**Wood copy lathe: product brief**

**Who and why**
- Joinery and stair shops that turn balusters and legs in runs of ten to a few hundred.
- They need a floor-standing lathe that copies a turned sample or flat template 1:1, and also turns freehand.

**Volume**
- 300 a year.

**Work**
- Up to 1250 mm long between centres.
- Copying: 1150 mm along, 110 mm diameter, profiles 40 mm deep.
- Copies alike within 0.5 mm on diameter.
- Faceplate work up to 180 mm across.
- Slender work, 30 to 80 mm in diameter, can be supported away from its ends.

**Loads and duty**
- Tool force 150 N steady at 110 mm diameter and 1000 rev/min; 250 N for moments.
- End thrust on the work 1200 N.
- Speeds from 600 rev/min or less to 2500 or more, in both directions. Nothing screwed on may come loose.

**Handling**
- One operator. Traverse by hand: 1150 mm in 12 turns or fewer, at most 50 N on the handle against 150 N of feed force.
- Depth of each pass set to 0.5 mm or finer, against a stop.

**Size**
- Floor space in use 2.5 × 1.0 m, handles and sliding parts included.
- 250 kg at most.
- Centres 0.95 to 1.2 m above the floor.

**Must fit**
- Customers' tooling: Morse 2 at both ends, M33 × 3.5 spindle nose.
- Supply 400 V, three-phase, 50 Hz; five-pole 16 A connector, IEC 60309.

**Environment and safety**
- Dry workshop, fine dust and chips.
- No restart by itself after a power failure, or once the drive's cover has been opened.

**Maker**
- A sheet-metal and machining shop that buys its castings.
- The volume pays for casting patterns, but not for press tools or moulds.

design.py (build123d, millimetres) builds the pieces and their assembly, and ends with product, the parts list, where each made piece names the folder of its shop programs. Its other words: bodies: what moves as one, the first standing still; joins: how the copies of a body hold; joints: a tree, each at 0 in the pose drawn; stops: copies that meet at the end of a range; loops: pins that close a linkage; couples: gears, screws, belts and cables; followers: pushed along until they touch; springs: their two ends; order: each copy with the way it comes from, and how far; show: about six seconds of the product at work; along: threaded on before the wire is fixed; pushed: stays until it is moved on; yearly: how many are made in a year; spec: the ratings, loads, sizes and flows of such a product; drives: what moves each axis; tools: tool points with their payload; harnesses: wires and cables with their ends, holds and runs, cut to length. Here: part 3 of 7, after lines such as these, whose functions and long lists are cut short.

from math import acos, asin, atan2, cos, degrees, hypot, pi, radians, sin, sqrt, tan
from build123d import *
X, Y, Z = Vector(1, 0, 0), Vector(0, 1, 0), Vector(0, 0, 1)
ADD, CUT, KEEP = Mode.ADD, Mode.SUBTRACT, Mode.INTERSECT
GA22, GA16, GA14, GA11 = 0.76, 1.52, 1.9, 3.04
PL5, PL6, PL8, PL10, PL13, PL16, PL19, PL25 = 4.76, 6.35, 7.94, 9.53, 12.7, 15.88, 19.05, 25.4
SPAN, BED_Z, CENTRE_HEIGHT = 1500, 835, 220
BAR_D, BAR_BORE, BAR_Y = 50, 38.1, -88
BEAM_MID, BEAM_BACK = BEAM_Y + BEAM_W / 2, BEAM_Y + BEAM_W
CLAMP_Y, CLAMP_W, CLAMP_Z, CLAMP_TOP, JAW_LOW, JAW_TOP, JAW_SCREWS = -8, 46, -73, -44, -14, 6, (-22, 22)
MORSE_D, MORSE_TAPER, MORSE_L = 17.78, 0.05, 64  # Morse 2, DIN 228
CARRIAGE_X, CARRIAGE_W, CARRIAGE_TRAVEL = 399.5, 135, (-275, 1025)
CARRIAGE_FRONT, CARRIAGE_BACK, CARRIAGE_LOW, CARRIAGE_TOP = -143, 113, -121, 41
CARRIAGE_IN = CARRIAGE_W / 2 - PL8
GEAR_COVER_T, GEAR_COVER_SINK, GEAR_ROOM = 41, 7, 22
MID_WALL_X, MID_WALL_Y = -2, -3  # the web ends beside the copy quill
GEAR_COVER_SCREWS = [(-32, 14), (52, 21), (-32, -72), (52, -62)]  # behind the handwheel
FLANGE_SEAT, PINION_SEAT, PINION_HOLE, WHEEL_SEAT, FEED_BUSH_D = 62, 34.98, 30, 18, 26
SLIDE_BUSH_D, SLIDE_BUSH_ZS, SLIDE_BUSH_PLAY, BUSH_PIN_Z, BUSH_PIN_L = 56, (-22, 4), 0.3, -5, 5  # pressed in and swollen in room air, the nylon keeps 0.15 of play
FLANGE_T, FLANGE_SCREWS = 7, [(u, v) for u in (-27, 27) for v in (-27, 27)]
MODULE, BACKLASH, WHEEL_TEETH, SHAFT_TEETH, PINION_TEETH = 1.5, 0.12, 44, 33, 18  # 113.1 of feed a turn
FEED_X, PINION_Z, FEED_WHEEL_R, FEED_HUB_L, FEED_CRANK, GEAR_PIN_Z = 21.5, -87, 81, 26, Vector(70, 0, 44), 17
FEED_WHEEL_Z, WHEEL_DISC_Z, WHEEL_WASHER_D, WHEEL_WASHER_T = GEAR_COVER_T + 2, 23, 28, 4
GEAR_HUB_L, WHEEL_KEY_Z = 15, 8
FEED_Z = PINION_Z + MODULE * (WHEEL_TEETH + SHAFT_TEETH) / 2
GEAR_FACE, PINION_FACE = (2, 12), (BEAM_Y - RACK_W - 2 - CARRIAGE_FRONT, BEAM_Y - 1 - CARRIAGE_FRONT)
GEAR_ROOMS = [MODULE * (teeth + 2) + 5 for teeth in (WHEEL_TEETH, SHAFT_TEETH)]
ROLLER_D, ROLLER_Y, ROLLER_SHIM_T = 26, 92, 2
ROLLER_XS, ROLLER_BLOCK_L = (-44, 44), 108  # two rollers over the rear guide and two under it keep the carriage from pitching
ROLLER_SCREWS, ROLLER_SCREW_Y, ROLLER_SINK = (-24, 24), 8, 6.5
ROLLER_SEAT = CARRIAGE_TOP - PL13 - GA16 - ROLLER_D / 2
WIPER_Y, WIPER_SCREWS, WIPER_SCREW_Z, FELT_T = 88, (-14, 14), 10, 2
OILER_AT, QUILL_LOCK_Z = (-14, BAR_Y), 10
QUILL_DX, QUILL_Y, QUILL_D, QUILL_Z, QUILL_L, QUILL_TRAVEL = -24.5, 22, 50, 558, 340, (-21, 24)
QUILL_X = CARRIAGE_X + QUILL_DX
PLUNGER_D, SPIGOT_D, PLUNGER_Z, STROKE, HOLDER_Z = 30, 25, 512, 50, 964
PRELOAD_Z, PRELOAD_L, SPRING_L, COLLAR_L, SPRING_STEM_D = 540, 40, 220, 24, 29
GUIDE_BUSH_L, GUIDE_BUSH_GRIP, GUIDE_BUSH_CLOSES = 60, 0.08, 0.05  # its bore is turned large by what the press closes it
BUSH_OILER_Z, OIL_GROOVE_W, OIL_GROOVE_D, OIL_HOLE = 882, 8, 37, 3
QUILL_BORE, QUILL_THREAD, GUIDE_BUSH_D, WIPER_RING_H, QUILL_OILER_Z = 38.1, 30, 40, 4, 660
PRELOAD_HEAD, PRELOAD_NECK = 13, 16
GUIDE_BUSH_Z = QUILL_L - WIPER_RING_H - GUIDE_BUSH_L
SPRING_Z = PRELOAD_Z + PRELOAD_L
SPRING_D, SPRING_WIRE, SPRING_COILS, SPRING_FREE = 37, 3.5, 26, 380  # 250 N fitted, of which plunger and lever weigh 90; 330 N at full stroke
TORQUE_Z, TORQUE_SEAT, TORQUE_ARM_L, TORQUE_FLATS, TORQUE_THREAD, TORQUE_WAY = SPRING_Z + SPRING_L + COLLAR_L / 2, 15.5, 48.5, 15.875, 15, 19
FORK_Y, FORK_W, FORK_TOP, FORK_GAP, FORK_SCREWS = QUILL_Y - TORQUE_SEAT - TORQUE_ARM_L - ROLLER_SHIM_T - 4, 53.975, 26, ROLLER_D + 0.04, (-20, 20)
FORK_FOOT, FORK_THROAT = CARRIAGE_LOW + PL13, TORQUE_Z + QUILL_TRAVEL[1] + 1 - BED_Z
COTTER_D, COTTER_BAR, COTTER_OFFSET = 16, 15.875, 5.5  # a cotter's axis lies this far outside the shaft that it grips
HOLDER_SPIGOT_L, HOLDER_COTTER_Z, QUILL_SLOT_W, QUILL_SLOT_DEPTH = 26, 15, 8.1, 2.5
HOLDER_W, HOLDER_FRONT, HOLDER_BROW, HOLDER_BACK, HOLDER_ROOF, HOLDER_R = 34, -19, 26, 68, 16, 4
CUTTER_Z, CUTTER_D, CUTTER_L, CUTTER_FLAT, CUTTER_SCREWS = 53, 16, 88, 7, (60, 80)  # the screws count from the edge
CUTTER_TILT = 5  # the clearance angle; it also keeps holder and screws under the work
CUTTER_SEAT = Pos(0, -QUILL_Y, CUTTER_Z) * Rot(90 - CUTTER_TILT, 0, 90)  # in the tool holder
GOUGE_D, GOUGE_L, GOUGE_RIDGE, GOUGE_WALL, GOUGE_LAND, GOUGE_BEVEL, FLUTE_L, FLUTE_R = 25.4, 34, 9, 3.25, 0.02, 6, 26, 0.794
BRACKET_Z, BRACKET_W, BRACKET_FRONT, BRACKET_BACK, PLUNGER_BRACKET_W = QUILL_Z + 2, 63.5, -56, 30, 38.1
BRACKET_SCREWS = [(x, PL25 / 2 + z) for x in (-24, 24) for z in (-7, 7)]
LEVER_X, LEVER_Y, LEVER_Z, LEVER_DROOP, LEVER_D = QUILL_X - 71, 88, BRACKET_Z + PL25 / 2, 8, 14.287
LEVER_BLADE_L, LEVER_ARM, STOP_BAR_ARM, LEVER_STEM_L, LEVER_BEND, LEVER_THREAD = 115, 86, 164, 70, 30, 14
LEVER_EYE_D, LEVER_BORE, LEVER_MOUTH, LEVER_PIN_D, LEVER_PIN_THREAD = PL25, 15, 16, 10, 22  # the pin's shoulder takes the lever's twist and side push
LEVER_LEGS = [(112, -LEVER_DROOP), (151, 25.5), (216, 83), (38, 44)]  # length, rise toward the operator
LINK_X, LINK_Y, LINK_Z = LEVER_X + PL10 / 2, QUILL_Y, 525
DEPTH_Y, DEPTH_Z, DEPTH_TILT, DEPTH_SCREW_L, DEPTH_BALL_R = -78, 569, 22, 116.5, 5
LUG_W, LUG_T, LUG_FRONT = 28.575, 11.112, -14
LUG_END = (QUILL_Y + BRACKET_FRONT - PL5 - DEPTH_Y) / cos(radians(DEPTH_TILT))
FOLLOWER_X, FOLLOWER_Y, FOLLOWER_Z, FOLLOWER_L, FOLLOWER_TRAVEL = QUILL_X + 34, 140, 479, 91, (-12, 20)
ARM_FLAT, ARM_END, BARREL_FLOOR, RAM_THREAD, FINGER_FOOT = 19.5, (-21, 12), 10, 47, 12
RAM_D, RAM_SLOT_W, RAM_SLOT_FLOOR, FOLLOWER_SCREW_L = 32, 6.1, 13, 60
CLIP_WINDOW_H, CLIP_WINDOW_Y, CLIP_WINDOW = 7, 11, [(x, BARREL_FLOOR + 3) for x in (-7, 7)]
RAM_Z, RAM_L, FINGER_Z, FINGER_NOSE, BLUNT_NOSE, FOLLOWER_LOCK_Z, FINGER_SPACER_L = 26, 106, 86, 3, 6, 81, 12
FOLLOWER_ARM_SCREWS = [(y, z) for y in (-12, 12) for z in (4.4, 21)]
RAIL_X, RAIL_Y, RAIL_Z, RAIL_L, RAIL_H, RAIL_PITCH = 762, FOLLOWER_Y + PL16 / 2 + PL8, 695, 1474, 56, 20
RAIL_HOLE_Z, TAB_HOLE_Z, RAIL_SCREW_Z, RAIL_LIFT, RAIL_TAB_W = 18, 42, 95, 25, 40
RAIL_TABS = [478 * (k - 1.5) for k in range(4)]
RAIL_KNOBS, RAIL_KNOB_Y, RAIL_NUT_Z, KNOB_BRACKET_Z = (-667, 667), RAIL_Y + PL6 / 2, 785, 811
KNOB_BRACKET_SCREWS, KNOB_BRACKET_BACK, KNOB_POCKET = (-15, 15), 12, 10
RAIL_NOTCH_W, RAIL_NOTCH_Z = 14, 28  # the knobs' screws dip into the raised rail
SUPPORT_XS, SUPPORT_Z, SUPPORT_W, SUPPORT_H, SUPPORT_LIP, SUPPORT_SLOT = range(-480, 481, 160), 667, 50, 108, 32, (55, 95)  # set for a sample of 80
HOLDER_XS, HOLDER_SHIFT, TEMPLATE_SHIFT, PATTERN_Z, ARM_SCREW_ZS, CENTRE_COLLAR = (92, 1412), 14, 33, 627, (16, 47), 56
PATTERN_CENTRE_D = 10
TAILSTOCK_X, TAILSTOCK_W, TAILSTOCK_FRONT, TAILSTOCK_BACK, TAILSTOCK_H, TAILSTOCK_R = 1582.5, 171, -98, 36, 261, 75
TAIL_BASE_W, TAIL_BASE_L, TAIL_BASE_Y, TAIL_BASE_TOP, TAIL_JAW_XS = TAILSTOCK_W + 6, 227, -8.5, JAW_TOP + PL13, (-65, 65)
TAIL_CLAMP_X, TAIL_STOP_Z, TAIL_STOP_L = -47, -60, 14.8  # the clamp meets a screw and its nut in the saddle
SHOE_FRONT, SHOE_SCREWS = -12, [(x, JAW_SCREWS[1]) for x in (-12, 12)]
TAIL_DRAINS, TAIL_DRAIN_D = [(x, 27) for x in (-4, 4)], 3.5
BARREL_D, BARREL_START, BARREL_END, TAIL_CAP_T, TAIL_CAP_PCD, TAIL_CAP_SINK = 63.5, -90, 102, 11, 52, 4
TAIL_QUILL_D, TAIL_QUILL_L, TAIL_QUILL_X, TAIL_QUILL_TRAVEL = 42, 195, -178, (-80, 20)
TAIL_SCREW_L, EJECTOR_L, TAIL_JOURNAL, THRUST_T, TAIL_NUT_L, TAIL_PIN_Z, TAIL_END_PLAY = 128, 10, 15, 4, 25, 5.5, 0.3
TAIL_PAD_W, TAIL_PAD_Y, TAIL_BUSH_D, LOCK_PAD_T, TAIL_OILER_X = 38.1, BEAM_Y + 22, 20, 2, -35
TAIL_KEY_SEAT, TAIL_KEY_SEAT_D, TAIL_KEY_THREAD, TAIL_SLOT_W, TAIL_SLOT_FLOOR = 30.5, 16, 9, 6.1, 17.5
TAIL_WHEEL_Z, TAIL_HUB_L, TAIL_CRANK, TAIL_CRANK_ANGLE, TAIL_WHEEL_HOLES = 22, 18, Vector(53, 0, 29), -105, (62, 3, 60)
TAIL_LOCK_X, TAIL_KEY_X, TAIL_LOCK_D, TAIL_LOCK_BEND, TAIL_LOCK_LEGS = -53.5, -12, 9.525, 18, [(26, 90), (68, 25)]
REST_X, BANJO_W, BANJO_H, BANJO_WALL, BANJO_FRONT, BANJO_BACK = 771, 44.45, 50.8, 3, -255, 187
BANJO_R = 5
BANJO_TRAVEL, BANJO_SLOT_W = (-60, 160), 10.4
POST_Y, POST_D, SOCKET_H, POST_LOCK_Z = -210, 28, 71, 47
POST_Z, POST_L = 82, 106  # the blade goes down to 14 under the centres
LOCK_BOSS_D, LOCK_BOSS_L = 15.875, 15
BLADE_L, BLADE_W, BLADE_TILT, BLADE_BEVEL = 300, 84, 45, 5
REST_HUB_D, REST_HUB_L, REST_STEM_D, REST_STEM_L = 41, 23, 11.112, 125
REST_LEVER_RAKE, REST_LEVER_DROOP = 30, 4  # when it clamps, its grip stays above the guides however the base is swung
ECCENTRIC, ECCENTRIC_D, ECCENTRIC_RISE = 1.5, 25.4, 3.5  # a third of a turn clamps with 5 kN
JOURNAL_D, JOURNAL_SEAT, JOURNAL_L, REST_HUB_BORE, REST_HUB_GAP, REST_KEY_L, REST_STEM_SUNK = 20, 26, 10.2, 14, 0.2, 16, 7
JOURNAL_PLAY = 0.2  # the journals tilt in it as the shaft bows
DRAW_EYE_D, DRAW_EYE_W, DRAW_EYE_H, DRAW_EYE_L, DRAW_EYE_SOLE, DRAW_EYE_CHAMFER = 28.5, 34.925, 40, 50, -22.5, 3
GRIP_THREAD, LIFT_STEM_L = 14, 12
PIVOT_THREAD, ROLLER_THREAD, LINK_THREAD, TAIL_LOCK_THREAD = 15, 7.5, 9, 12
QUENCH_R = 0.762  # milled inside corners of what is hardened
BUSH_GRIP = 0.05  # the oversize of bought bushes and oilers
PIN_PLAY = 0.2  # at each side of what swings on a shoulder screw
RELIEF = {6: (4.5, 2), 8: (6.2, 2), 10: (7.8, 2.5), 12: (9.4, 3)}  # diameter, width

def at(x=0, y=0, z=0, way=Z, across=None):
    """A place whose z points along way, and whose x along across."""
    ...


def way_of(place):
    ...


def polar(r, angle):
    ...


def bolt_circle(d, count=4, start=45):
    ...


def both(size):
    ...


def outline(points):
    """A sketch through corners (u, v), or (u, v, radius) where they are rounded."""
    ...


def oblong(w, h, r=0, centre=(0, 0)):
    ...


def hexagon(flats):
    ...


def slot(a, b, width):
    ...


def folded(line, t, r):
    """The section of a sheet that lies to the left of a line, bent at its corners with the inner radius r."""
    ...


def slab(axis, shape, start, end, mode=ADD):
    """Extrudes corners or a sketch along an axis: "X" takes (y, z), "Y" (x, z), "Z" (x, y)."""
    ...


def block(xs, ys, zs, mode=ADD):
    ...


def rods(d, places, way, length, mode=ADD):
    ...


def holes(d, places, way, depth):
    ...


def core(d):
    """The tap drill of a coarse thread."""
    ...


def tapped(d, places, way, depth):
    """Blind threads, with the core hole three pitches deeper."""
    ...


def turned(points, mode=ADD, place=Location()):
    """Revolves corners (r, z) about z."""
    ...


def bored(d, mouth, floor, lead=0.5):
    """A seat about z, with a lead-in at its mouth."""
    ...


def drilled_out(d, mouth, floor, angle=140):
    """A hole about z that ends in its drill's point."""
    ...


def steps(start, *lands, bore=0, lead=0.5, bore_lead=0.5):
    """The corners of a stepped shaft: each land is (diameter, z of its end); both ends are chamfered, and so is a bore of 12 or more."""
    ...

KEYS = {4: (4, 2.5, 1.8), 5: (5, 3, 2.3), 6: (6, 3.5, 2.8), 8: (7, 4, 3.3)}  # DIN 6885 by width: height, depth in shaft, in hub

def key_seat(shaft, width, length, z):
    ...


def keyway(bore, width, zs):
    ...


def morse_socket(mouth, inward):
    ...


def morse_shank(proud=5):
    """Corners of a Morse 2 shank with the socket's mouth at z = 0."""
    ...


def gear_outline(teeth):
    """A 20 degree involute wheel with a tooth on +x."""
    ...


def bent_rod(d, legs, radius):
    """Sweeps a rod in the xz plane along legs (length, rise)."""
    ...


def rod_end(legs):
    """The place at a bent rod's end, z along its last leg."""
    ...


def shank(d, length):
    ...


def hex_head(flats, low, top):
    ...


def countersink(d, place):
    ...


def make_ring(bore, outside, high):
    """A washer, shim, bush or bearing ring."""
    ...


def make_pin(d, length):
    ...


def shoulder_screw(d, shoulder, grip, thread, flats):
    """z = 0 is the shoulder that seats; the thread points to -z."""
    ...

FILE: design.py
def make_carriage_web():
    with BuildPart() as part:
        block((MID_WALL_X, CARRIAGE_IN), (-PL13, 0), (CARRIAGE_LOW + PL13, -45))
        holes(PINION_HOLE, [(FEED_X, 0, PINION_Z)], -Y, PL13)
        holes(PINION_SEAT, [(FEED_X, 0, PINION_Z)], -Y, 11)  # 6202
    return part.part


def make_gear_cover():
    half, top = CARRIAGE_W / 2, CARRIAGE_TOP - 3
    with BuildPart() as part:
        slab("Y", [(-half, CARRIAGE_LOW), (half, CARRIAGE_LOW), (half, top - 5), (half - 5, top), (5 - half, top), (-half, top - 5)], -GEAR_COVER_T, 0)
        for d, z in zip(GEAR_ROOMS, (FEED_Z, PINION_Z)):
            holes(d, [(FEED_X, 0, z)], -Y, GEAR_ROOM)
        holes(WHEEL_SEAT, [(FEED_X, 0, FEED_Z)], -Y, GEAR_COVER_T)
        places = [(x, -GEAR_COVER_T, z) for x, z in GEAR_COVER_SCREWS]
        holes(6.6, places, Y, GEAR_COVER_T)
        holes(11, places, Y, GEAR_COVER_SINK)
    return part.part


def make_bush_flange():
    with BuildPart() as part:
        slab("Z", oblong(72, 72, 8), 0, FLANGE_T)
        turned(steps(SLIDE_BUSH_ZS[0], (FLANGE_SEAT - 0.05, -2), (FLANGE_SEAT - 1, 1)))
        holes(BAR_D + 1, [(0, 0, FLANGE_T)], -Z, 30)
        bored(SLIDE_BUSH_D, *SLIDE_BUSH_ZS)
        holes(4, [(0, 0, BUSH_PIN_Z)], X, FLANGE_SEAT)
        places = [(u, v, FLANGE_T) for u, v in FLANGE_SCREWS]
        holes(5.5, places, -Z, FLANGE_T)
        for place in places:
            countersink(5, Pos(place))
    return part.part


def make_slide_bush():
    with BuildPart() as part:
        turned(steps(SLIDE_BUSH_ZS[0], (SLIDE_BUSH_D + 0.08, SLIDE_BUSH_ZS[1] - FELT_T), bore=BAR_D + SLIDE_BUSH_PLAY))
        holes(4, [(0, 0, BUSH_PIN_Z)], X, FLANGE_SEAT)
    return part.part


def make_guide_felt():
    """Lies between a slide bush and its flange's lip, and wipes the round guide."""
    return make_ring(BAR_D - 0.02, SLIDE_BUSH_D, FELT_T)


def make_roller_block():
    """About the middle between its rollers' axes; z is toward the plate that carries it."""
    with BuildPart() as part:
        block(both(ROLLER_BLOCK_L / 2), (0, PL16), (-10, ROLLER_SEAT))
        holes(8, [(x, 0, 0) for x in ROLLER_XS], Y, PL16)
        holes(6, [(x, ROLLER_SCREW_Y, -10) for x in ROLLER_SCREWS], Z, 30)
    return part.part


def make_adjusting_plate():
    """Lies behind a roller block, and is ground or shimmed at assembly so that the rollers have no play."""
    with BuildPart() as part:
        slab("Z", oblong(ROLLER_BLOCK_L, 16, 2), 0, GA16)
        holes(6.6, [(x, 0, 0) for x in ROLLER_SCREWS], Z, GA16)
    return part.part


def make_roller_pin():  # seat for a 6000
    return shoulder_screw(8, 10, 8 + ROLLER_SHIM_T, ROLLER_THREAD, 12.7)


def wiper(low, t):
    with BuildPart() as part:
        slab("Z", [(-25, low), (25, low), (25, 19, 2), (-25, 19, 2)], 0, t)
        holes(4.5, [(x, WIPER_SCREW_Z, 0) for x in WIPER_SCREWS], Z, t)
    return part.part


def make_wiper_felt():
    return wiper(0, FELT_T)


def make_wiper_plate():
    return wiper(2, GA16)


def make_oiler(d, length):
    with BuildPart() as part:
        turned(steps(-length, (d + BUSH_GRIP, 0), (d + 3, 1.5), bore=3))
    return part.part


def make_pinion_shaft():
    """z runs to the rear from the carriage's front wall."""
    shoulder = MID_WALL_Y - CARRIAGE_FRONT
    with BuildPart() as part:
        turned(steps(-GEAR_HUB_L - 4, (11.98, -GEAR_HUB_L - 1.1), (11.5, -GEAR_HUB_L), (11.98, 0.5), (15.01, shoulder), (20, PINION_FACE[0] + 1)))
        turned([(7.75, 10), (7.25, 14), (7.25, shoulder - 12), (7.75, shoulder - 12)], CUT)  # the rear bearing slips over this neck
        slab("Z", gear_outline(PINION_TEETH), *PINION_FACE)
        key_seat(12, 4, 12, -GEAR_HUB_L / 2)
    return part.part


def make_shaft_gear():
    with BuildPart() as part:
        slab("Z", gear_outline(SHAFT_TEETH), -GEAR_FACE[1], -GEAR_FACE[0])
        turned(steps(-GEAR_HUB_L, (20, 0)))
        for mouth in (-GEAR_HUB_L, 0):
            bored(12, mouth, -7)
        keyway(12, 4, (-GEAR_HUB_L, 0))
    return part.part


def make_wheel_gear():
    with BuildPart() as part:
        slab("Z", gear_outline(WHEEL_TEETH), *GEAR_FACE)
        turned(steps(0.2, (26, GEAR_ROOM - 0.2)))
        for mouth in (0.2, GEAR_ROOM - 0.2):
            bored(14, mouth, 7)
        way = Vector(polar(1, -180 / WHEEL_TEETH))
        holes(4, [tuple(Z * GEAR_PIN_Z - way * 13)], way, 26)
    return part.part


def make_wheel_shaft():
    """z runs to the front from the carriage's front wall."""
    end = FEED_WHEEL_Z + FEED_HUB_L - 1
    with BuildPart() as part:
        turned(steps(-12, (13.97, FEED_WHEEL_Z), (11.98, end)))
        key_seat(12, 4, 12, FEED_WHEEL_Z + WHEEL_KEY_Z)
        holes(4, [(-7, 0, GEAR_PIN_Z)], X, 14)
        tapped(5, [(0, 0, end)], -Z, 9)
    return part.part


def make_feed_wheel():
    with BuildPart() as part:
        turned([(FEED_BUSH_D / 2, 0), (20, 0), (22, 14, 3), (46, 16), (64, 25), (FEED_WHEEL_R, 25, 4), (FEED_WHEEL_R, 44, 5), (62, 44, 3), (57, 32, 8),
                (44, WHEEL_DISC_Z), (22, WHEEL_DISC_Z), (22, FEED_HUB_L, 1), (FEED_BUSH_D / 2, FEED_HUB_L)])
        holes(8, [FEED_CRANK], -Z, 12)
    return part.part


def make_feed_wheel_bush():
    with BuildPart() as part:
        add(make_ring(12, FEED_BUSH_D, FEED_HUB_L))
        keyway(12, 4, (0, FEED_HUB_L))
    return part.part


def make_wheel_disc():
    return make_ring(45, 84, GA22)


def make_wheel_washer():
    with BuildPart() as part:
        turned(steps(0, (WHEEL_WASHER_D, WHEEL_WASHER_T), bore=5.5))
        countersink(5, Pos(0, 0, WHEEL_WASHER_T))
    return part.part


# ---------------------------------------------------------------- Copy unit

def make_copy_quill():
    lock, arm, r = BED_Z + QUILL_LOCK_Z - QUILL_Z, TORQUE_Z - QUILL_Z, QUILL_D / 2 - 0.02
    with BuildPart() as part:
        turned([(QUILL_BORE / 2, 0), (r - 0.5, 0), (r, 0.5), (r, QUILL_L - 5), (r - 3, QUILL_L), (QUILL_BORE / 2, QUILL_L)])
        bored(42, 0, QUILL_THREAD)  # M42 x 1.5
        holes(40.4, [(0, 0, 0)], Z, QUILL_THREAD + 6)
        bored(GUIDE_BUSH_D, QUILL_L, GUIDE_BUSH_Z)
        slab("X", slot((0, lock - QUILL_TRAVEL[1]), (0, lock - QUILL_TRAVEL[0]), QUILL_SLOT_W), -QUILL_D, QUILL_SLOT_DEPTH - QUILL_D / 2, CUT)
        holes(6, [(0, 0, z - QUILL_Z) for z in (QUILL_OILER_Z, BUSH_OILER_Z)], -X, QUILL_D)
        slab("Y", slot((0, arm - STROKE - 1), (0, arm + 1), TORQUE_WAY + 1), -QUILL_D, 0, CUT)  # for the torque arm
    return part.part


def make_guide_bush():
    """Oil reaches its bore by a groove under the quill's oiler and a cross hole."""
    d, groove = GUIDE_BUSH_D + GUIDE_BUSH_GRIP, BUSH_OILER_Z - QUILL_Z - GUIDE_BUSH_Z
    with BuildPart() as part:
        turned(steps(0, (d, groove - OIL_GROOVE_W / 2), (OIL_GROOVE_D, groove + OIL_GROOVE_W / 2), (d, GUIDE_BUSH_L), bore=PLUNGER_D + GUIDE_BUSH_CLOSES))
        holes(OIL_HOLE, [(0, 0, groove)], -X, GUIDE_BUSH_D)
    return part.part


def make_plunger():
    collar, neck, seat = SPRING_Z + SPRING_L - PLUNGER_Z, HOLDER_Z - PLUNGER_Z, (TORQUE_SEAT, 0, TORQUE_Z - PLUNGER_Z)
    with BuildPart() as part:
        turned(steps(0, (SPIGOT_D - 0.04, SPRING_Z + STROKE - PLUNGER_Z), (SPRING_STEM_D, collar), (SPRING_D, collar + COLLAR_L), (PLUNGER_D - 0.04, neck),
                     (SPIGOT_D - 0.04, neck + HOLDER_SPIGOT_L), lead=1))
        holes(TORQUE_WAY, [seat], X, PLUNGER_D)  # the torque arm's seat
        tapped(12, [seat], -X, TORQUE_THREAD + 1)
        key_seat(SPIGOT_D, 6, 18, neck + HOLDER_SPIGOT_L / 2)
    return part.part


def make_torque_arm():
    """Hexagon bar: z = 0 seats on the plunger's collar, and the far end takes a roller pin."""
    neck, wide = RELIEF[12]
    with BuildPart() as part:
        slab("Z", hexagon(TORQUE_FLATS), 0, TORQUE_ARM_L)
        turned(steps(-TORQUE_THREAD, (12, -wide), (neck, 2), lead=1.2))
        tapped(8, [(0, 0, TORQUE_ARM_L)], -Z, ROLLER_THREAD + 2)
    return part.part


def make_torque_fork():
    """Stands on the carriage's floor; the roller runs between its legs over the stroke and the quill's setting."""
    with BuildPart() as part:
        block(both(FORK_W / 2), both(PL13 / 2), (FORK_FOOT, FORK_TOP))
        slab("Y", slot((0, FORK_FOOT), (0, FORK_THROAT), FORK_GAP), *both(PL13 / 2), CUT)
        tapped(6, [(x, 0, FORK_FOOT) for x in FORK_SCREWS], Z, 15)
    return part.part


def make_plunger_spring():
    return make_ring(SPRING_D - 2 * SPRING_WIRE, SPRING_D, SPRING_L)


def make_preload_nut():  # M42 x 1.5; it is the plunger's lower bearing
    with BuildPart() as part:
        turned(steps(0, (52, PRELOAD_HEAD), (39.8, PRELOAD_NECK), (42, PRELOAD_L), bore=SPIGOT_D, lead=1))
        for way in (X, Y, -X, -Y):  # for a pin spanner
            holes(5, [tuple(way * 20 + Z * PRELOAD_HEAD / 2)], way, 7)
    return part.part


def make_cotter(shaft, length, bore):
    """One half of a split cotter along z; its nose is turned hollow to the radius of the shaft."""
    with BuildPart() as part:
        turned(steps(1, (COTTER_BAR, length), bore=bore))
        Torus(shaft / 2 + COTTER_OFFSET, shaft / 2 - 0.02, mode=CUT)
    return part.part


def holder_outline():
    tilt = radians(CUTTER_TILT)
    roof = lambda y: (y, CUTTER_Z + HOLDER_ROOF / cos(tilt) - (y + QUILL_Y) * tan(tilt))
    return [(HOLDER_FRONT, 0), (33, 0), (HOLDER_BACK, 36), roof(HOLDER_BACK), roof(HOLDER_BROW), (19, 41, 9), (-4, HOLDER_SPIGOT_L, 9), (HOLDER_FRONT, HOLDER_SPIGOT_L)]


def holder_blank():
    with BuildPart() as part:
        slab("X", holder_outline(), *both(HOLDER_W / 2))
    return part.part


def make_tool_holder():
    half = HOLDER_W / 2
    with BuildPart() as part:
        slab("X", holder_outline(), *both(half))
        fillet(part.edges().filter_by(Axis.Z).group_by(Axis.Y)[0], HOLDER_R)
        holes(SPIGOT_D, [(0, 0, 0)], Z, 45)
        block(both(3.01), (-SPIGOT_D / 2 - KEYS[6][2], 0), (0, 30), CUT)
        holes(COTTER_D, [(-half, SPIGOT_D / 2 + COTTER_OFFSET, HOLDER_COTTER_Z)], X, HOLDER_W)
        holes(CUTTER_D, [CUTTER_SEAT.position], -way_of(CUTTER_SEAT), 2 * CUTTER_L)
        holes(8, [(CUTTER_SEAT * Pos(0, 0, -back)).position for back in CUTTER_SCREWS], CUTTER_SEAT.x_axis.direction, HOLDER_ROOF)
    return part.part


def gouge_section(wall, past=0):
    """The corners of the 60 degree vee that lies so far inside the gouge's flanks."""
    ridge, base = GOUGE_RIDGE - 2 * wall, -CUTTER_D / 2 - past
    return [(base, (base - ridge) * tan(pi / 6)), (ridge, 0), (base, (ridge - base) * tan(pi / 6))]


def cutter_blank():
    r = (CUTTER_D - 0.05) / 2
    with BuildPart() as part:
        turned([*shank(2 * r, CUTTER_L), (r, -GOUGE_L), (GOUGE_D / 2, GOUGE_D / 2 - r - GOUGE_L), (GOUGE_D / 2, 0), (0, 0)])
    return part.part


GOUGE_FLATS = {"flat": (0, CUTTER_FLAT, -GOUGE_L, -CUTTER_L), "left flank": (60, GOUGE_RIDGE / 2, -GOUGE_L - 1, 0),
               "right flank": (-60, GOUGE_RIDGE / 2, -GOUGE_L - 1, 0), "underside": (180, CUTTER_D / 2, -GOUGE_L - 1, 0)}  # angle, height, shoulder, open end


def make_cutter():
    """A V gouge with its edge at z = 0 and its ridge toward +x; the shank has a flat for the screws."""
    left, root, right = gouge_section(GOUGE_WALL, 1)
    flute = Pos(0, 0, -FLUTE_L) * outline([left, (*root, FLUTE_R), right])
    with BuildPart() as part:
        add(cutter_blank())
        for angle, height, shoulder, end in GOUGE_FLATS.values():
            side = outline([(height, end), (height, shoulder, QUENCH_R), (GOUGE_D, shoulder), (GOUGE_D, end)])
            extrude(Rot(0, 0, angle) * (Plane.XZ * side), GOUGE_D, both=True, mode=CUT)
        extrude(flute, FLUTE_L, dir=Z, mode=CUT)
        revolve(flute.face().split(Plane.XZ), Axis((0, 0, -FLUTE_L), X), mode=CUT)
        loft([Pos(0, 0, z) * outline(gouge_section(wall, 1)).face() for wall, z in ((GOUGE_LAND, 0), (GOUGE_WALL + FLUTE_R, -GOUGE_BEVEL))], ruled=True, mode=CUT)  # the bevel
    return part.part


def make_quill_bracket():
    with BuildPart() as part:
        block(both(BRACKET_W / 2), (BRACKET_FRONT, BRACKET_BACK), (0, PL25))
        holes(QUILL_D, [(0, 0, 0)], Z, PL25)
        holes(COTTER_D, [(-BRACKET_W / 2, -QUILL_D / 2 - COTTER_OFFSET, PL25 / 2)], X, BRACKET_W)
        for y, way in ((BRACKET_FRONT, Y), (BRACKET_BACK, -Y)):
            tapped(5, [(x, y, z) for x, z in BRACKET_SCREWS], way, 10)
    return part.part


def make_lever_bracket():
    """The angle behind the quill bracket that carries the lever's pin; its round end clears a sample of 130."""
    left, pivot = LINK_X + PIN_PLAY - QUILL_X, LEVER_Y - QUILL_Y
    with BuildPart() as part:
        slab("Z", folded([(left, pivot), (left, BRACKET_BACK), (BRACKET_W / 2, BRACKET_BACK)], PL8, 12), 0, PL25)
        rods(PL25, [(left, pivot, LEVER_Z - BRACKET_Z)], X, PL8)
        holes(5.5, [(x, BRACKET_BACK, z) for x, z in BRACKET_SCREWS], Y, PL8)
        holes(LEVER_PIN_D + 0.2, [(left, pivot, LEVER_Z - BRACKET_Z)], X, PL8)
    return part.part


def make_lug_flange():
    with BuildPart() as part:
        block(both(BRACKET_W / 2), (-PL5, 0), (0, PL25))
        holes(5.5, [(x, 0, z) for x, z in BRACKET_SCREWS], -Y, PL5)
    return part.part


def make_screw_lug():
    """About the point where the depth screw enters it; its mitred end lies on the flange."""
    with BuildPart() as part:
        slab("X", [(LUG_FRONT, 0), (LUG_FRONT, -LUG_T), (LUG_END - LUG_T * tan(radians(DEPTH_TILT)), -LUG_T), (LUG_END, 0)], *both(LUG_W / 2))
        holes(14, [(0, 0, 0)], -Z, LUG_T)
    return part.part


def make_depth_screw():  # M14 x 2, with a ball end about z = 0
    neck, wide = RELIEF[8]
    with BuildPart() as part:
        turned([(0, 0), (DEPTH_BALL_R, 0), (7, 3), *steps(3, (14, DEPTH_SCREW_L), (neck, DEPTH_SCREW_L + wide), (8, DEPTH_SCREW_L + GRIP_THREAD), lead=1)[2:-1]])
        Sphere(DEPTH_BALL_R)
    return part.part


def make_star_knob(d, stud=0):
    """A cross knob with a threaded stud, or else a tapped hole."""
    thread = shank(d, stud) if stud else [(0, 16), (d / 2, 16)]
    with BuildPart() as part:
        turned([*thread, (d / 2, 0), (8, 0), (9, 16), (19, 20), (19, 26, 2.5), (0, 27)])
        holes(24, [(u, v, 0) for u, v in bolt_circle(46)], Z, 30)
    return part.part


def make_plunger_bracket():
    left, right, link = LINK_X + PL5 + 2 * PIN_PLAY - QUILL_X, FOLLOWER_X - QUILL_X, LINK_Y - QUILL_Y
    with BuildPart() as part:
        block((left, right), both(PLUNGER_BRACKET_W / 2), (0, PL25))
        holes(SPIGOT_D, [(0, 0, 0)], Z, PL25)
        holes(COTTER_D, [(SPIGOT_D / 2 + COTTER_OFFSET, -PLUNGER_BRACKET_W / 2, PL25 / 2)], Y, PLUNGER_BRACKET_W)
        tapped(6, [(left, link, LINK_Z - PLUNGER_Z)], X, 11)
        tapped(5, [(right, y, z) for y, z in FOLLOWER_ARM_SCREWS], -X, 8)
    return part.part

def make_lever_blade():
    """About the pivot; the lever runs toward -y."""
    with BuildPart() as part:
        slab("X", [(0, -11), (0, 11), (-LEVER_ARM - 12, 11), (-LEVER_BLADE_L, 8), (-LEVER_BLADE_L, -8), (-LEVER_ARM - 12, -11)], *both(PL10 / 2))
        rods(LEVER_EYE_D, [(-PL10 / 2, 0, 0)], X, PL10)
        holes(LEVER_BORE, [(-PL10 / 2, 0, 0)], X, PL10)
        turned([(0, 0), (LEVER_MOUTH / 2, 0), (0, LEVER_MOUTH / 2)], CUT, at(-PL10 / 2, 0, 0, X))
        holes(6, [(-PL10 / 2, -LEVER_ARM, 0)], X, PL10)
    return part.part


def make_lever_rod():
    with BuildPart() as part:
        bent_rod(LEVER_D, LEVER_LEGS, LEVER_BEND)
        turned([(0, 0), (4, 0), (4, -LEVER_THREAD), (3.4, -LEVER_THREAD), (3.4, -LEVER_THREAD - 2), (0, -LEVER_THREAD - 2)], CUT, rod_end(LEVER_LEGS))
    return part.part


def make_stop_bar():
    with BuildPart() as part:
        slab("Z", oblong(95, 30, 2, (40, 0)), -PL10, 0)
    return part.part


LINK_TOP = Vector(LEVER_Y, LEVER_Z) - Vector(polar(LEVER_ARM, LEVER_DROOP))
LINK_RUN = LINK_TOP - Vector(LINK_Y, LINK_Z)


def make_link():
    with BuildPart() as part:
        slab("Z", slot((0, 0), (LINK_RUN.length, 0), 19), 0, PL5)
        holes(8.1, [(0, 0, 0), (LINK_RUN.length, 0, 0)], Z, PL5)
    return part.part


def make_lever_pin():
    return shoulder_screw(LEVER_PIN_D, LEVER_BORE - 0.1, PL10 + 2 * PIN_PLAY, LEVER_PIN_THREAD, 19.05)


def make_link_pin():
    return shoulder_screw(6, 8, PL5 + 2 * PIN_PLAY, LINK_THREAD, 11.112)


def make_follower_arm():
    """About the plunger bracket's lower edge, at the plunger's axis; it ends on a flat of the barrel."""
    front, end, (low, high) = -PLUNGER_BRACKET_W / 2, FOLLOWER_Y - QUILL_Y - ARM_FLAT, ARM_END
    with BuildPart() as part:
        slab("X", [(front, 0), (22, 0), (end - 6, low), (end, low), (end, high), (end - 6, high), (22, PL25), (front, PL25)], 0, PL10)
        holes(5.5, [(0, y, z) for y, z in FOLLOWER_ARM_SCREWS], X, PL10)
    return part.part


def make_follower_barrel(stock=0):
    """The bore keeps its stock until the arm is welded on."""
    with BuildPart() as part:
        turned([(5.05, 0), (19, 0), (22, 3), (22, FOLLOWER_L - 4), (18, FOLLOWER_L), (5.05, FOLLOWER_L)])
        bored(RAM_D - 2 * stock, FOLLOWER_L, BARREL_FLOOR, 0.5 + stock)
        slab("Y", slot(*CLIP_WINDOW, CLIP_WINDOW_H), CLIP_WINDOW_Y, 22, CUT)  # the screw's clip is pushed on through it
        block(both(22), (-22, -ARM_FLAT), [PLUNGER_Z - FOLLOWER_Z + z for z in ARM_END], CUT)
        holes(6, [(0, 0, FOLLOWER_LOCK_Z)], Y, 22)  # M6: the lock screw also keeps the ram from turning
    return part.part


def follower_ram_blank():
    with BuildPart() as part:
        turned([(0, 0), (15.5, 0), (15.97, 0.5), (15.97, RAM_L - 34), (13, RAM_L - 18, 30), (6, RAM_L, 2), (0, RAM_L)])
        tapped(10, [(0, 0, 0)], Z, RAM_THREAD)
    return part.part


def make_follower_ram():
    key = FOLLOWER_LOCK_Z - RAM_Z
    with BuildPart() as part:
        add(follower_ram_blank())
        block(both(16), (0, 16), (FINGER_Z - FINGER_FOOT, RAM_L), CUT)
        holes(6, [(0, 0, FINGER_Z)], -Y, 16)
        slab("Y", slot((0, key - FOLLOWER_TRAVEL[1]), (0, key - FOLLOWER_TRAVEL[0]), RAM_SLOT_W), RAM_SLOT_FLOOR, 16, CUT)
    return part.part


def make_follower_screw():
    """Its knurled head lies under the barrel, a circlip over the barrel's floor."""
    with BuildPart() as part:
        turned(steps(-11, (41, -4), (24, -0.1), (10, BARREL_FLOOR), (8, BARREL_FLOOR + 1.1), (10, FOLLOWER_SCREW_L), lead=1))
    return part.part


def make_finger(nose):
    """A follower finger about its screw, with a tip of that radius."""
    high = 25
    with BuildPart() as part:
        slab("Y", [(-11, -FINGER_FOOT), (11, -FINGER_FOOT), (11, 4), (nose * 0.9, high, nose), (-nose * 0.9, high, nose), (-11, 4)], 0, PL5)
        holes(6.6, [(0, 0, 0)], Y, PL5)
    return part.part


# ---------------------------------------------------------------- Pattern rail

def make_pattern_rail():
    count, side = RAIL_L // RAIL_PITCH, RAIL_TAB_W / 2
    half = [(side + 10, 0), (side + 10, RAIL_H), (side, RAIL_H, 5), (side, RAIL_SCREW_Z + RAIL_LIFT + 12, 5)]
    tab = outline(half + [(-p[0], *p[1:]) for p in reversed(half)])
    with BuildPart() as part:
        slab("Y", oblong(RAIL_L, RAIL_H, 0, (0, RAIL_H / 2)), 0, PL6)
        for x in RAIL_TABS:
            slab("Y", Pos(x, 0) * tab, 0, PL6)
            slab("Y", slot((x, RAIL_SCREW_Z - RAIL_LIFT), (x, RAIL_SCREW_Z + RAIL_LIFT), 8.3), 0, PL6, CUT)
        block(both(RAIL_L / 2), (0, PL6), (0, RAIL_L), KEEP)
        for x in RAIL_KNOBS:
            slab("Y", oblong(RAIL_NOTCH_W, RAIL_H, 3, (x, RAIL_NOTCH_Z + RAIL_H / 2)), 0, PL6, CUT)
        holes(8, [(x, 0, TAB_HOLE_Z) for x in SUPPORT_XS], Y, PL6)  # M8 for the sample supports
        holes(8.5, [(RAIL_PITCH * (k - count // 2), 0, RAIL_HOLE_Z) for k in range(count)] + [(x, 0, TAB_HOLE_Z) for x in RAIL_TABS], Y, PL6)
    return part.part


def make_sample_support():
    """An angle behind the rail whose lip reaches under it and backs the sample from above; about the lip's underside."""
    with BuildPart() as part:
        slab("X", folded([(-SUPPORT_LIP, 0), (PL6, 0), (PL6, SUPPORT_H)], PL6, 6), *both(SUPPORT_W / 2))
        slab("Y", slot((0, SUPPORT_SLOT[0]), (0, SUPPORT_SLOT[1]), 8.4), 0, PL6, CUT)
    return part.part


def make_rail_spacer():
    with BuildPart() as part:
        turned(steps(0, (25.4, RAIL_Y - BEAM_BACK), bore=8.5))
    return part.part


def make_rail_nut():
    with BuildPart() as part:
        block((RAIL_TABS[0] + RAIL_TAB_W / 2 - RAIL_KNOBS[0], 12), both(PL16 / 2), (-PL16, 0))
        holes(8, [(0, 0, 0)], -Z, PL16)
    return part.part


def make_knob_bracket():
    with BuildPart() as part:
        block(both(44.45 / 2), (BEAM_BACK - RAIL_KNOB_Y, KNOB_BRACKET_BACK), (0, PL19))
        holes(8.2, [(0, 0, 0)], Z, PL19)
        holes(19, [(0, 0, 0)], Z, KNOB_POCKET)
        holes(6.6, [(x, KNOB_BRACKET_BACK, PL19 / 2) for x in KNOB_BRACKET_SCREWS], -Y, RAIL_KNOB_Y + KNOB_BRACKET_BACK - BEAM_BACK)
    return part.part


def make_rail_knob():
    with BuildPart() as part:
        turned([*shank(8, 80), (4, 0), (12, 0), (12, 12), (18, 14), (18, 22, 2), (0, 22)])
    return part.part


def holder_plate(side):
    """Hangs from two holes of the rail; side is the way to the sample."""
    axis = PATTERN_Z - RAIL_Z - RAIL_HOLE_Z
    low, shift = axis + 6, HOLDER_SHIFT
    with BuildPart() as part:
        slab("Y", [(-18, 10, 2), (-18, -30), (shift - 12, -46), (shift - 12, low, 3), (shift + 30, low, 3), (shift + 30, -26, 6), (18, -26, 2), (18, 10, 2)], -PL8, 0)
        holes(8, [(x, 0, 0) for x in both(RAIL_PITCH / 2)], -Y, PL8)
        holes(6, [(shift, 0, axis + z) for z in ARM_SCREW_ZS], -Y, PL8)
        holes(8, [(TEMPLATE_SHIFT, 0, axis + z) for z in ARM_SCREW_ZS], -Y, PL8)  # M8 for flat templates
        if side < 0:
            mirror(about=Plane.YZ, mode=Mode.REPLACE)
    return part.part


def make_head_holder():
    return holder_plate(1)


def make_tail_holder():
    return holder_plate(-1)


def make_pattern_arm():
    """About its centre's axis."""
    with BuildPart() as part:
        slab("Y", [(-10, -9, 3), (10, -9, 3), (10, 62, 3), (-10, 62, 3)], *both(PL16 / 2))
        holes(PATTERN_CENTRE_D, [(-10, 0, 0)], X, 20)
        holes(6.6, [(0, -PL16 / 2, z) for z in ARM_SCREW_ZS], Y, PL16)
    return part.part


def make_pattern_centre():  # M10, with a collar and point
    with BuildPart() as part:
        turned([*shank(PATTERN_CENTRE_D, 22), (PATTERN_CENTRE_D / 2, CENTRE_COLLAR), (8, CENTRE_COLLAR + 2), (8, 63.5), (7.5, 64), (2.5, 64), (0.2, 69), (0, 69)])
    return part.part


# ---------------------------------------------------------------- Tailstock

def make_tailstock_base():
    with BuildPart() as part:
        slab("Z", oblong(TAIL_BASE_W, TAIL_BASE_L, 2, (0, TAIL_BASE_Y)), 0, PL13)
        holes(11, [(TAIL_CLAMP_X, CLAMP_Y, 0)], Z, PL13)
        holes(6.6, [(x, BAR_Y + y, 0) for x in TAIL_JAW_XS for y in JAW_SCREWS], Z, PL13)
        holes(6.6, [(x, BAR_Y + y, 0) for x, y in SHOE_SCREWS], Z, PL13)
    return part.part


def make_tailstock_pad():
    with BuildPart() as part:
        block(both(TAILSTOCK_W / 2), both(TAIL_PAD_W / 2), (0, JAW_TOP))
    return part.part


def make_tailstock_end():
    front, top = TAILSTOCK_FRONT + GA11, TAILSTOCK_H - GA11
    with BuildPart() as part:
        slab("X", [(front, TAIL_BASE_TOP), (TAILSTOCK_BACK, TAIL_BASE_TOP), (TAILSTOCK_BACK, top), (front, top, TAILSTOCK_R - GA11)], *both(PL5 / 2))
        holes(BARREL_D + 0.2, [(-PL5 / 2, 0, CENTRE_HEIGHT)], X, PL5)
    return part.part


def make_tailstock_wrap():
    with BuildPart() as part:
        slab("X", folded([(TAILSTOCK_BACK, TAILSTOCK_H), (TAILSTOCK_FRONT, TAILSTOCK_H), (TAILSTOCK_FRONT, TAIL_BASE_TOP)], GA11, TAILSTOCK_R - GA11), *both(TAILSTOCK_W / 2))
        holes(12, [(TAIL_LOCK_X, 0, TAILSTOCK_H)], -Z, GA11)
        holes(TAIL_DRAIN_D, [(x, TAILSTOCK_FRONT, z) for x, z in TAIL_DRAINS], Y, GA11)
    return part.part


def tail_barrel_blank(bore):
    """The tube as it is welded in, with the lead-ins of its finished bore."""
    with BuildPart() as part:
        turned(steps(BARREL_START, (BARREL_D, BARREL_END)))
        for mouth in (BARREL_START, BARREL_END):
            bored(bore, mouth, 0, (TAIL_QUILL_D - bore) / 2 + 0.5)
    return part.part


def make_tail_barrel():
    with BuildPart() as part:
        add(tail_barrel_blank(TAIL_QUILL_D))
        holes(10, [(0, 0, TAIL_LOCK_X)], Y, BARREL_D)
        holes(8, [(0, 0, TAIL_KEY_X)], X, BARREL_D)
        holes(TAIL_KEY_SEAT_D, [(TAIL_KEY_SEAT, 0, TAIL_KEY_X)], X, 2)  # the key screw's seat
        holes(6, [(0, 0, TAIL_OILER_X)], X, BARREL_D)  # the oiler feeds the quill's slot
        tapped(4, [(u, v, BARREL_END) for u, v in bolt_circle(TAIL_CAP_PCD)], -Z, 11)
    return part.part


def make_tail_quill():
    """z runs from its mouth to the rear."""
    key = TAIL_KEY_X - TAIL_QUILL_X
    with BuildPart() as part:
        turned(steps(0, (TAIL_QUILL_D - 0.03, TAIL_QUILL_L), bore=14, lead=2))
        morse_socket(0, 1)
        drilled_out(17, TAIL_QUILL_L, MORSE_L + 6)
        bored(26, TAIL_QUILL_L, TAIL_QUILL_L - TAIL_NUT_L)
        slab("X", slot((0, key + TAIL_QUILL_TRAVEL[0]), (0, key + TAIL_QUILL_TRAVEL[1]), TAIL_SLOT_W), TAIL_SLOT_FLOOR, TAIL_QUILL_D, CUT)
    return part.part


def make_key_screw():
    """Its head seats at z = 0, and its dog point then stands in the quill's slot, clear of the floor."""
    neck, wide = RELIEF[8]
    with BuildPart() as part:
        hex_head(12.7, 0, 4)
        turned(steps(TAIL_SLOT_FLOOR + 0.5 - TAIL_KEY_SEAT, (TAIL_SLOT_W - 0.1, -TAIL_KEY_THREAD), (8, -wide), (neck, 2), lead=0.3))
    return part.part


def make_tail_nut():  # M16 x 2 left hand
    with BuildPart() as part:
        turned(steps(0, (26.05, TAIL_NUT_L), bore=16))
    return part.part


def make_tail_screw():
    """z = 0 is the collar's face on the thrust bearing. In the last 2 of the quill's way back, its nose pushes the centre out."""
    with BuildPart() as part:
        turned(steps(-TAIL_SCREW_L - EJECTOR_L, (12, -TAIL_SCREW_L), (16, -9), (13, -5), (28, 0), (TAIL_JOURNAL - 0.04, TAIL_WHEEL_Z), (11.98, TAIL_WHEEL_Z + TAIL_HUB_L - 1),
                     lead=1))
        turned([(6.7, -TAIL_SCREW_L), (8, -TAIL_SCREW_L), (8, 1.3 - TAIL_SCREW_L)], CUT)
        holes(4, [(-6, 0, TAIL_WHEEL_Z + TAIL_PIN_Z)], X, 12)
    return part.part


def make_thrust_bearing():
    with BuildPart() as part:
        turned(steps(0, (28, THRUST_T), bore=TAIL_JOURNAL, lead=0.2))
    return part.part


def make_tail_cap():
    with BuildPart() as part:
        turned(steps(0, (BARREL_D, TAIL_CAP_T), bore=TAIL_JOURNAL, lead=0.8))
        bored(29, 0, THRUST_T)  # for an AXK 1528 and its washers
        places = [(u, v, TAIL_CAP_T) for u, v in bolt_circle(TAIL_CAP_PCD)]
        holes(4.5, places, -Z, TAIL_CAP_T)
        holes(8, places, -Z, TAIL_CAP_SINK)
    return part.part


def make_tail_collar():
    with BuildPart() as part:
        turned(steps(TAIL_CAP_T + TAIL_END_PLAY, (22, TAIL_WHEEL_Z), bore=TAIL_JOURNAL))
    return part.part


def make_tail_wheel():
    with BuildPart() as part:
        turned([(TAIL_BUSH_D / 2, 0), (14, 0, 2), (14, 9, 1), (47, 13), (50, 11), (62.5, 11, 7), (62.5, 29, 5), (46, 29, 2), (45, 19, 3), (16, 15, 3), (14, TAIL_HUB_L + 4, 2),
                (0, TAIL_HUB_L + 4), (0, TAIL_HUB_L), (TAIL_BUSH_D / 2, TAIL_HUB_L)])
        holes(4.5, [(-14, 0, TAIL_PIN_Z)], X, 28)
        holes(24, [(u, v, 0) for u, v in bolt_circle(*TAIL_WHEEL_HOLES)], Z, 29)
        holes(8, [TAIL_CRANK], -Z, 12)
    return part.part


def make_tail_wheel_bush():
    with BuildPart() as part:
        add(make_ring(12, TAIL_BUSH_D, TAIL_HUB_L))
        holes(4, [(-TAIL_BUSH_D / 2, 0, TAIL_PIN_Z)], X, TAIL_BUSH_D)
    return part.part


def make_tail_lock():  # M10 is rolled on both ends
    with BuildPart() as part:
        bent_rod(TAIL_LOCK_D, TAIL_LOCK_LEGS, TAIL_LOCK_BEND)
        turned(steps(0, (10, TAIL_LOCK_THREAD), lead=0.2))
        turned(steps(-GRIP_THREAD, (10, 0), lead=0.2), place=rod_end(TAIL_LOCK_LEGS))
    return part.part


def make_lock_pad():
    return make_pin(core(10) - 0.2, LOCK_PAD_T)


def make_live_centre():
    with BuildPart() as part:
        turned([*morse_shank(3), (17, 3), (17, 19, 3), (10, 21), (7.05, 21), (7.05, 8), (0, 8)])
    return part.part


def make_live_point():
    with BuildPart() as part:
        turned([(0, 8), (7, 8), (7, 22), (3, 22), (0, 27)])
    return part.part


# ---------------------------------------------------------------- Tool rest and steady

def make_banjo():
    with BuildPart() as part:
        slab("Y", oblong(BANJO_W, BANJO_H, BANJO_R, (0, BANJO_H / 2)), BANJO_FRONT, BANJO_BACK)
        slab("Y", oblong(BANJO_W - 2 * BANJO_WALL, BANJO_H - 2 * BANJO_WALL, BANJO_R - BANJO_WALL, (0, BANJO_H / 2)), BANJO_FRONT, BANJO_BACK, CUT)
        slab("Z", slot((0, CLAMP_Y - BANJO_TRAVEL[1]), (0, CLAMP_Y - BANJO_TRAVEL[0]), BANJO_SLOT_W), 0, BANJO_WALL, CUT)
    return part.part


def make_banjo_plug():
    with BuildPart() as part:
        slab("Y", oblong(BANJO_W - 2 * BANJO_WALL - 0.2, BANJO_H - 2 * BANJO_WALL - 0.2, 2.5, (0, -ECCENTRIC_RISE)), *both(PL10 / 2))
        holes(JOURNAL_SEAT, [(0, -PL10 / 2, 0)], Y, PL10)
    return part.part


def make_post_socket():
    with BuildPart() as part:
        turned([(0, 0), (20.5, 0), (21, 0.5), (21, SOCKET_H - 3), (18, SOCKET_H), (0, SOCKET_H)])
        bored(POST_D, SOCKET_H, 0)
        holes(16, [(0, 0, POST_LOCK_Z)], X, 21)
    return part.part


def make_lock_boss():  # M8
    with BuildPart() as part:
        turned(steps(0, (LOCK_BOSS_D, LOCK_BOSS_L), bore=8))
    return part.part


def make_rest_post():
    with BuildPart() as part:
        turned(steps(0, (POST_D - 0.1, POST_L + POST_D), lead=1))
        split(bisect_by=Plane(Pos(0, 0, POST_L) * Rot(BLADE_TILT, 0, 0)), keep=Keep.BOTTOM)
    return part.part


def make_rest_blade():
    """Lies in xy about the post; the tool bears on the bevelled edge at +y."""
    low, half = -20.5, BLADE_L / 2
    top = low + BLADE_W
    with BuildPart() as part:
        slab("Z", [(28 - half, low), (half - 28, low), (half, low + 46), (half, top), (-half, top), (-half, low + 46)], 0, PL6)
        slab("X", [(top - BLADE_BEVEL, 0), (top, 0), (top, BLADE_BEVEL)], *both(half), CUT)
    return part.part


def eccentric_blank():
    """z runs to the front from the banjo's front face; the bar stands toward +x of its journals."""
    length, end = BANJO_BACK - BANJO_FRONT, REST_HUB_L - 0.5
    with BuildPart() as part:
        turned(steps(-length, (JOURNAL_D - JOURNAL_PLAY, REST_HUB_GAP), (REST_HUB_BORE - 0.02, end)))
        rods(ECCENTRIC_D, [(ECCENTRIC, 0, JOURNAL_L - length)], Z, length - 2 * JOURNAL_L)
        tapped(5, [(0, 0, end)], -Z, 10)
    return part.part


def make_eccentric():
    with BuildPart() as part:
        add(eccentric_blank())
        key_seat(REST_HUB_BORE, 5, REST_KEY_L, REST_HUB_L / 2)
    return part.part


REST_CONE_L = (REST_HUB_D - WHEEL_WASHER_D) / 2 / tan(radians(REST_LEVER_RAKE))
STEM_SEAT = at(0, -(REST_HUB_D + WHEEL_WASHER_D) / 4, REST_HUB_L - REST_CONE_L / 2, Vector(0, *polar(1, 180 - REST_LEVER_RAKE)))


def make_eccentric_hub():
    """The lever's stem stands square on its cone."""
    r, back = REST_HUB_D / 2, REST_HUB_GAP
    with BuildPart() as part:
        turned([(0, back), (r - 0.5, back), (r, back + 0.5), (r, REST_HUB_L - REST_CONE_L), (WHEEL_WASHER_D / 2, REST_HUB_L), (0, REST_HUB_L)])
        bored(REST_HUB_BORE, back, REST_HUB_L)
        keyway(REST_HUB_BORE, 5, (0, REST_HUB_L))
        holes(11.2, [STEM_SEAT.position], -way_of(STEM_SEAT), REST_STEM_SUNK)
    return part.part


def make_rest_stem():
    neck, wide = RELIEF[8]
    with BuildPart() as part:
        turned(steps(-REST_STEM_SUNK, (REST_STEM_D, REST_STEM_L), (neck, REST_STEM_L + wide), (8, REST_STEM_L + GRIP_THREAD), lead=1))
    return part.part


def make_draw_eye():
    """A block that slides in the rest base and hangs on the eccentric; about the journals' axis."""
    with BuildPart() as part:
        block(both(DRAW_EYE_W / 2), both(DRAW_EYE_L / 2), (DRAW_EYE_SOLE, DRAW_EYE_SOLE + DRAW_EYE_H))
        chamfer(part.edges().filter_by(Axis.Y), DRAW_EYE_CHAMFER)
        holes(DRAW_EYE_D, [(0, -DRAW_EYE_L / 2, ECCENTRIC + (ECCENTRIC_D - DRAW_EYE_D) / 2 - 0.04)], Y, DRAW_EYE_L)  # clamped, the shaft bows by 2
        holes(10, [(0, 0, 0)], -Z, -DRAW_EYE_SOLE)
    return part.part


def make_wing_nut():
    with BuildPart() as part:
        turned([(0, 0), (10, 0), (8, 13), (0, 13)])
        for side in (-1, 1):
            slab("Y", [(side * 7, 3), (side * 19, 12), (side * 25, 23, 3), (side * 17, 26, 3), (side * 7, 13)], *both(2))
        holes(10, [(0, 0, 0)], Z, 13)
    return part.part
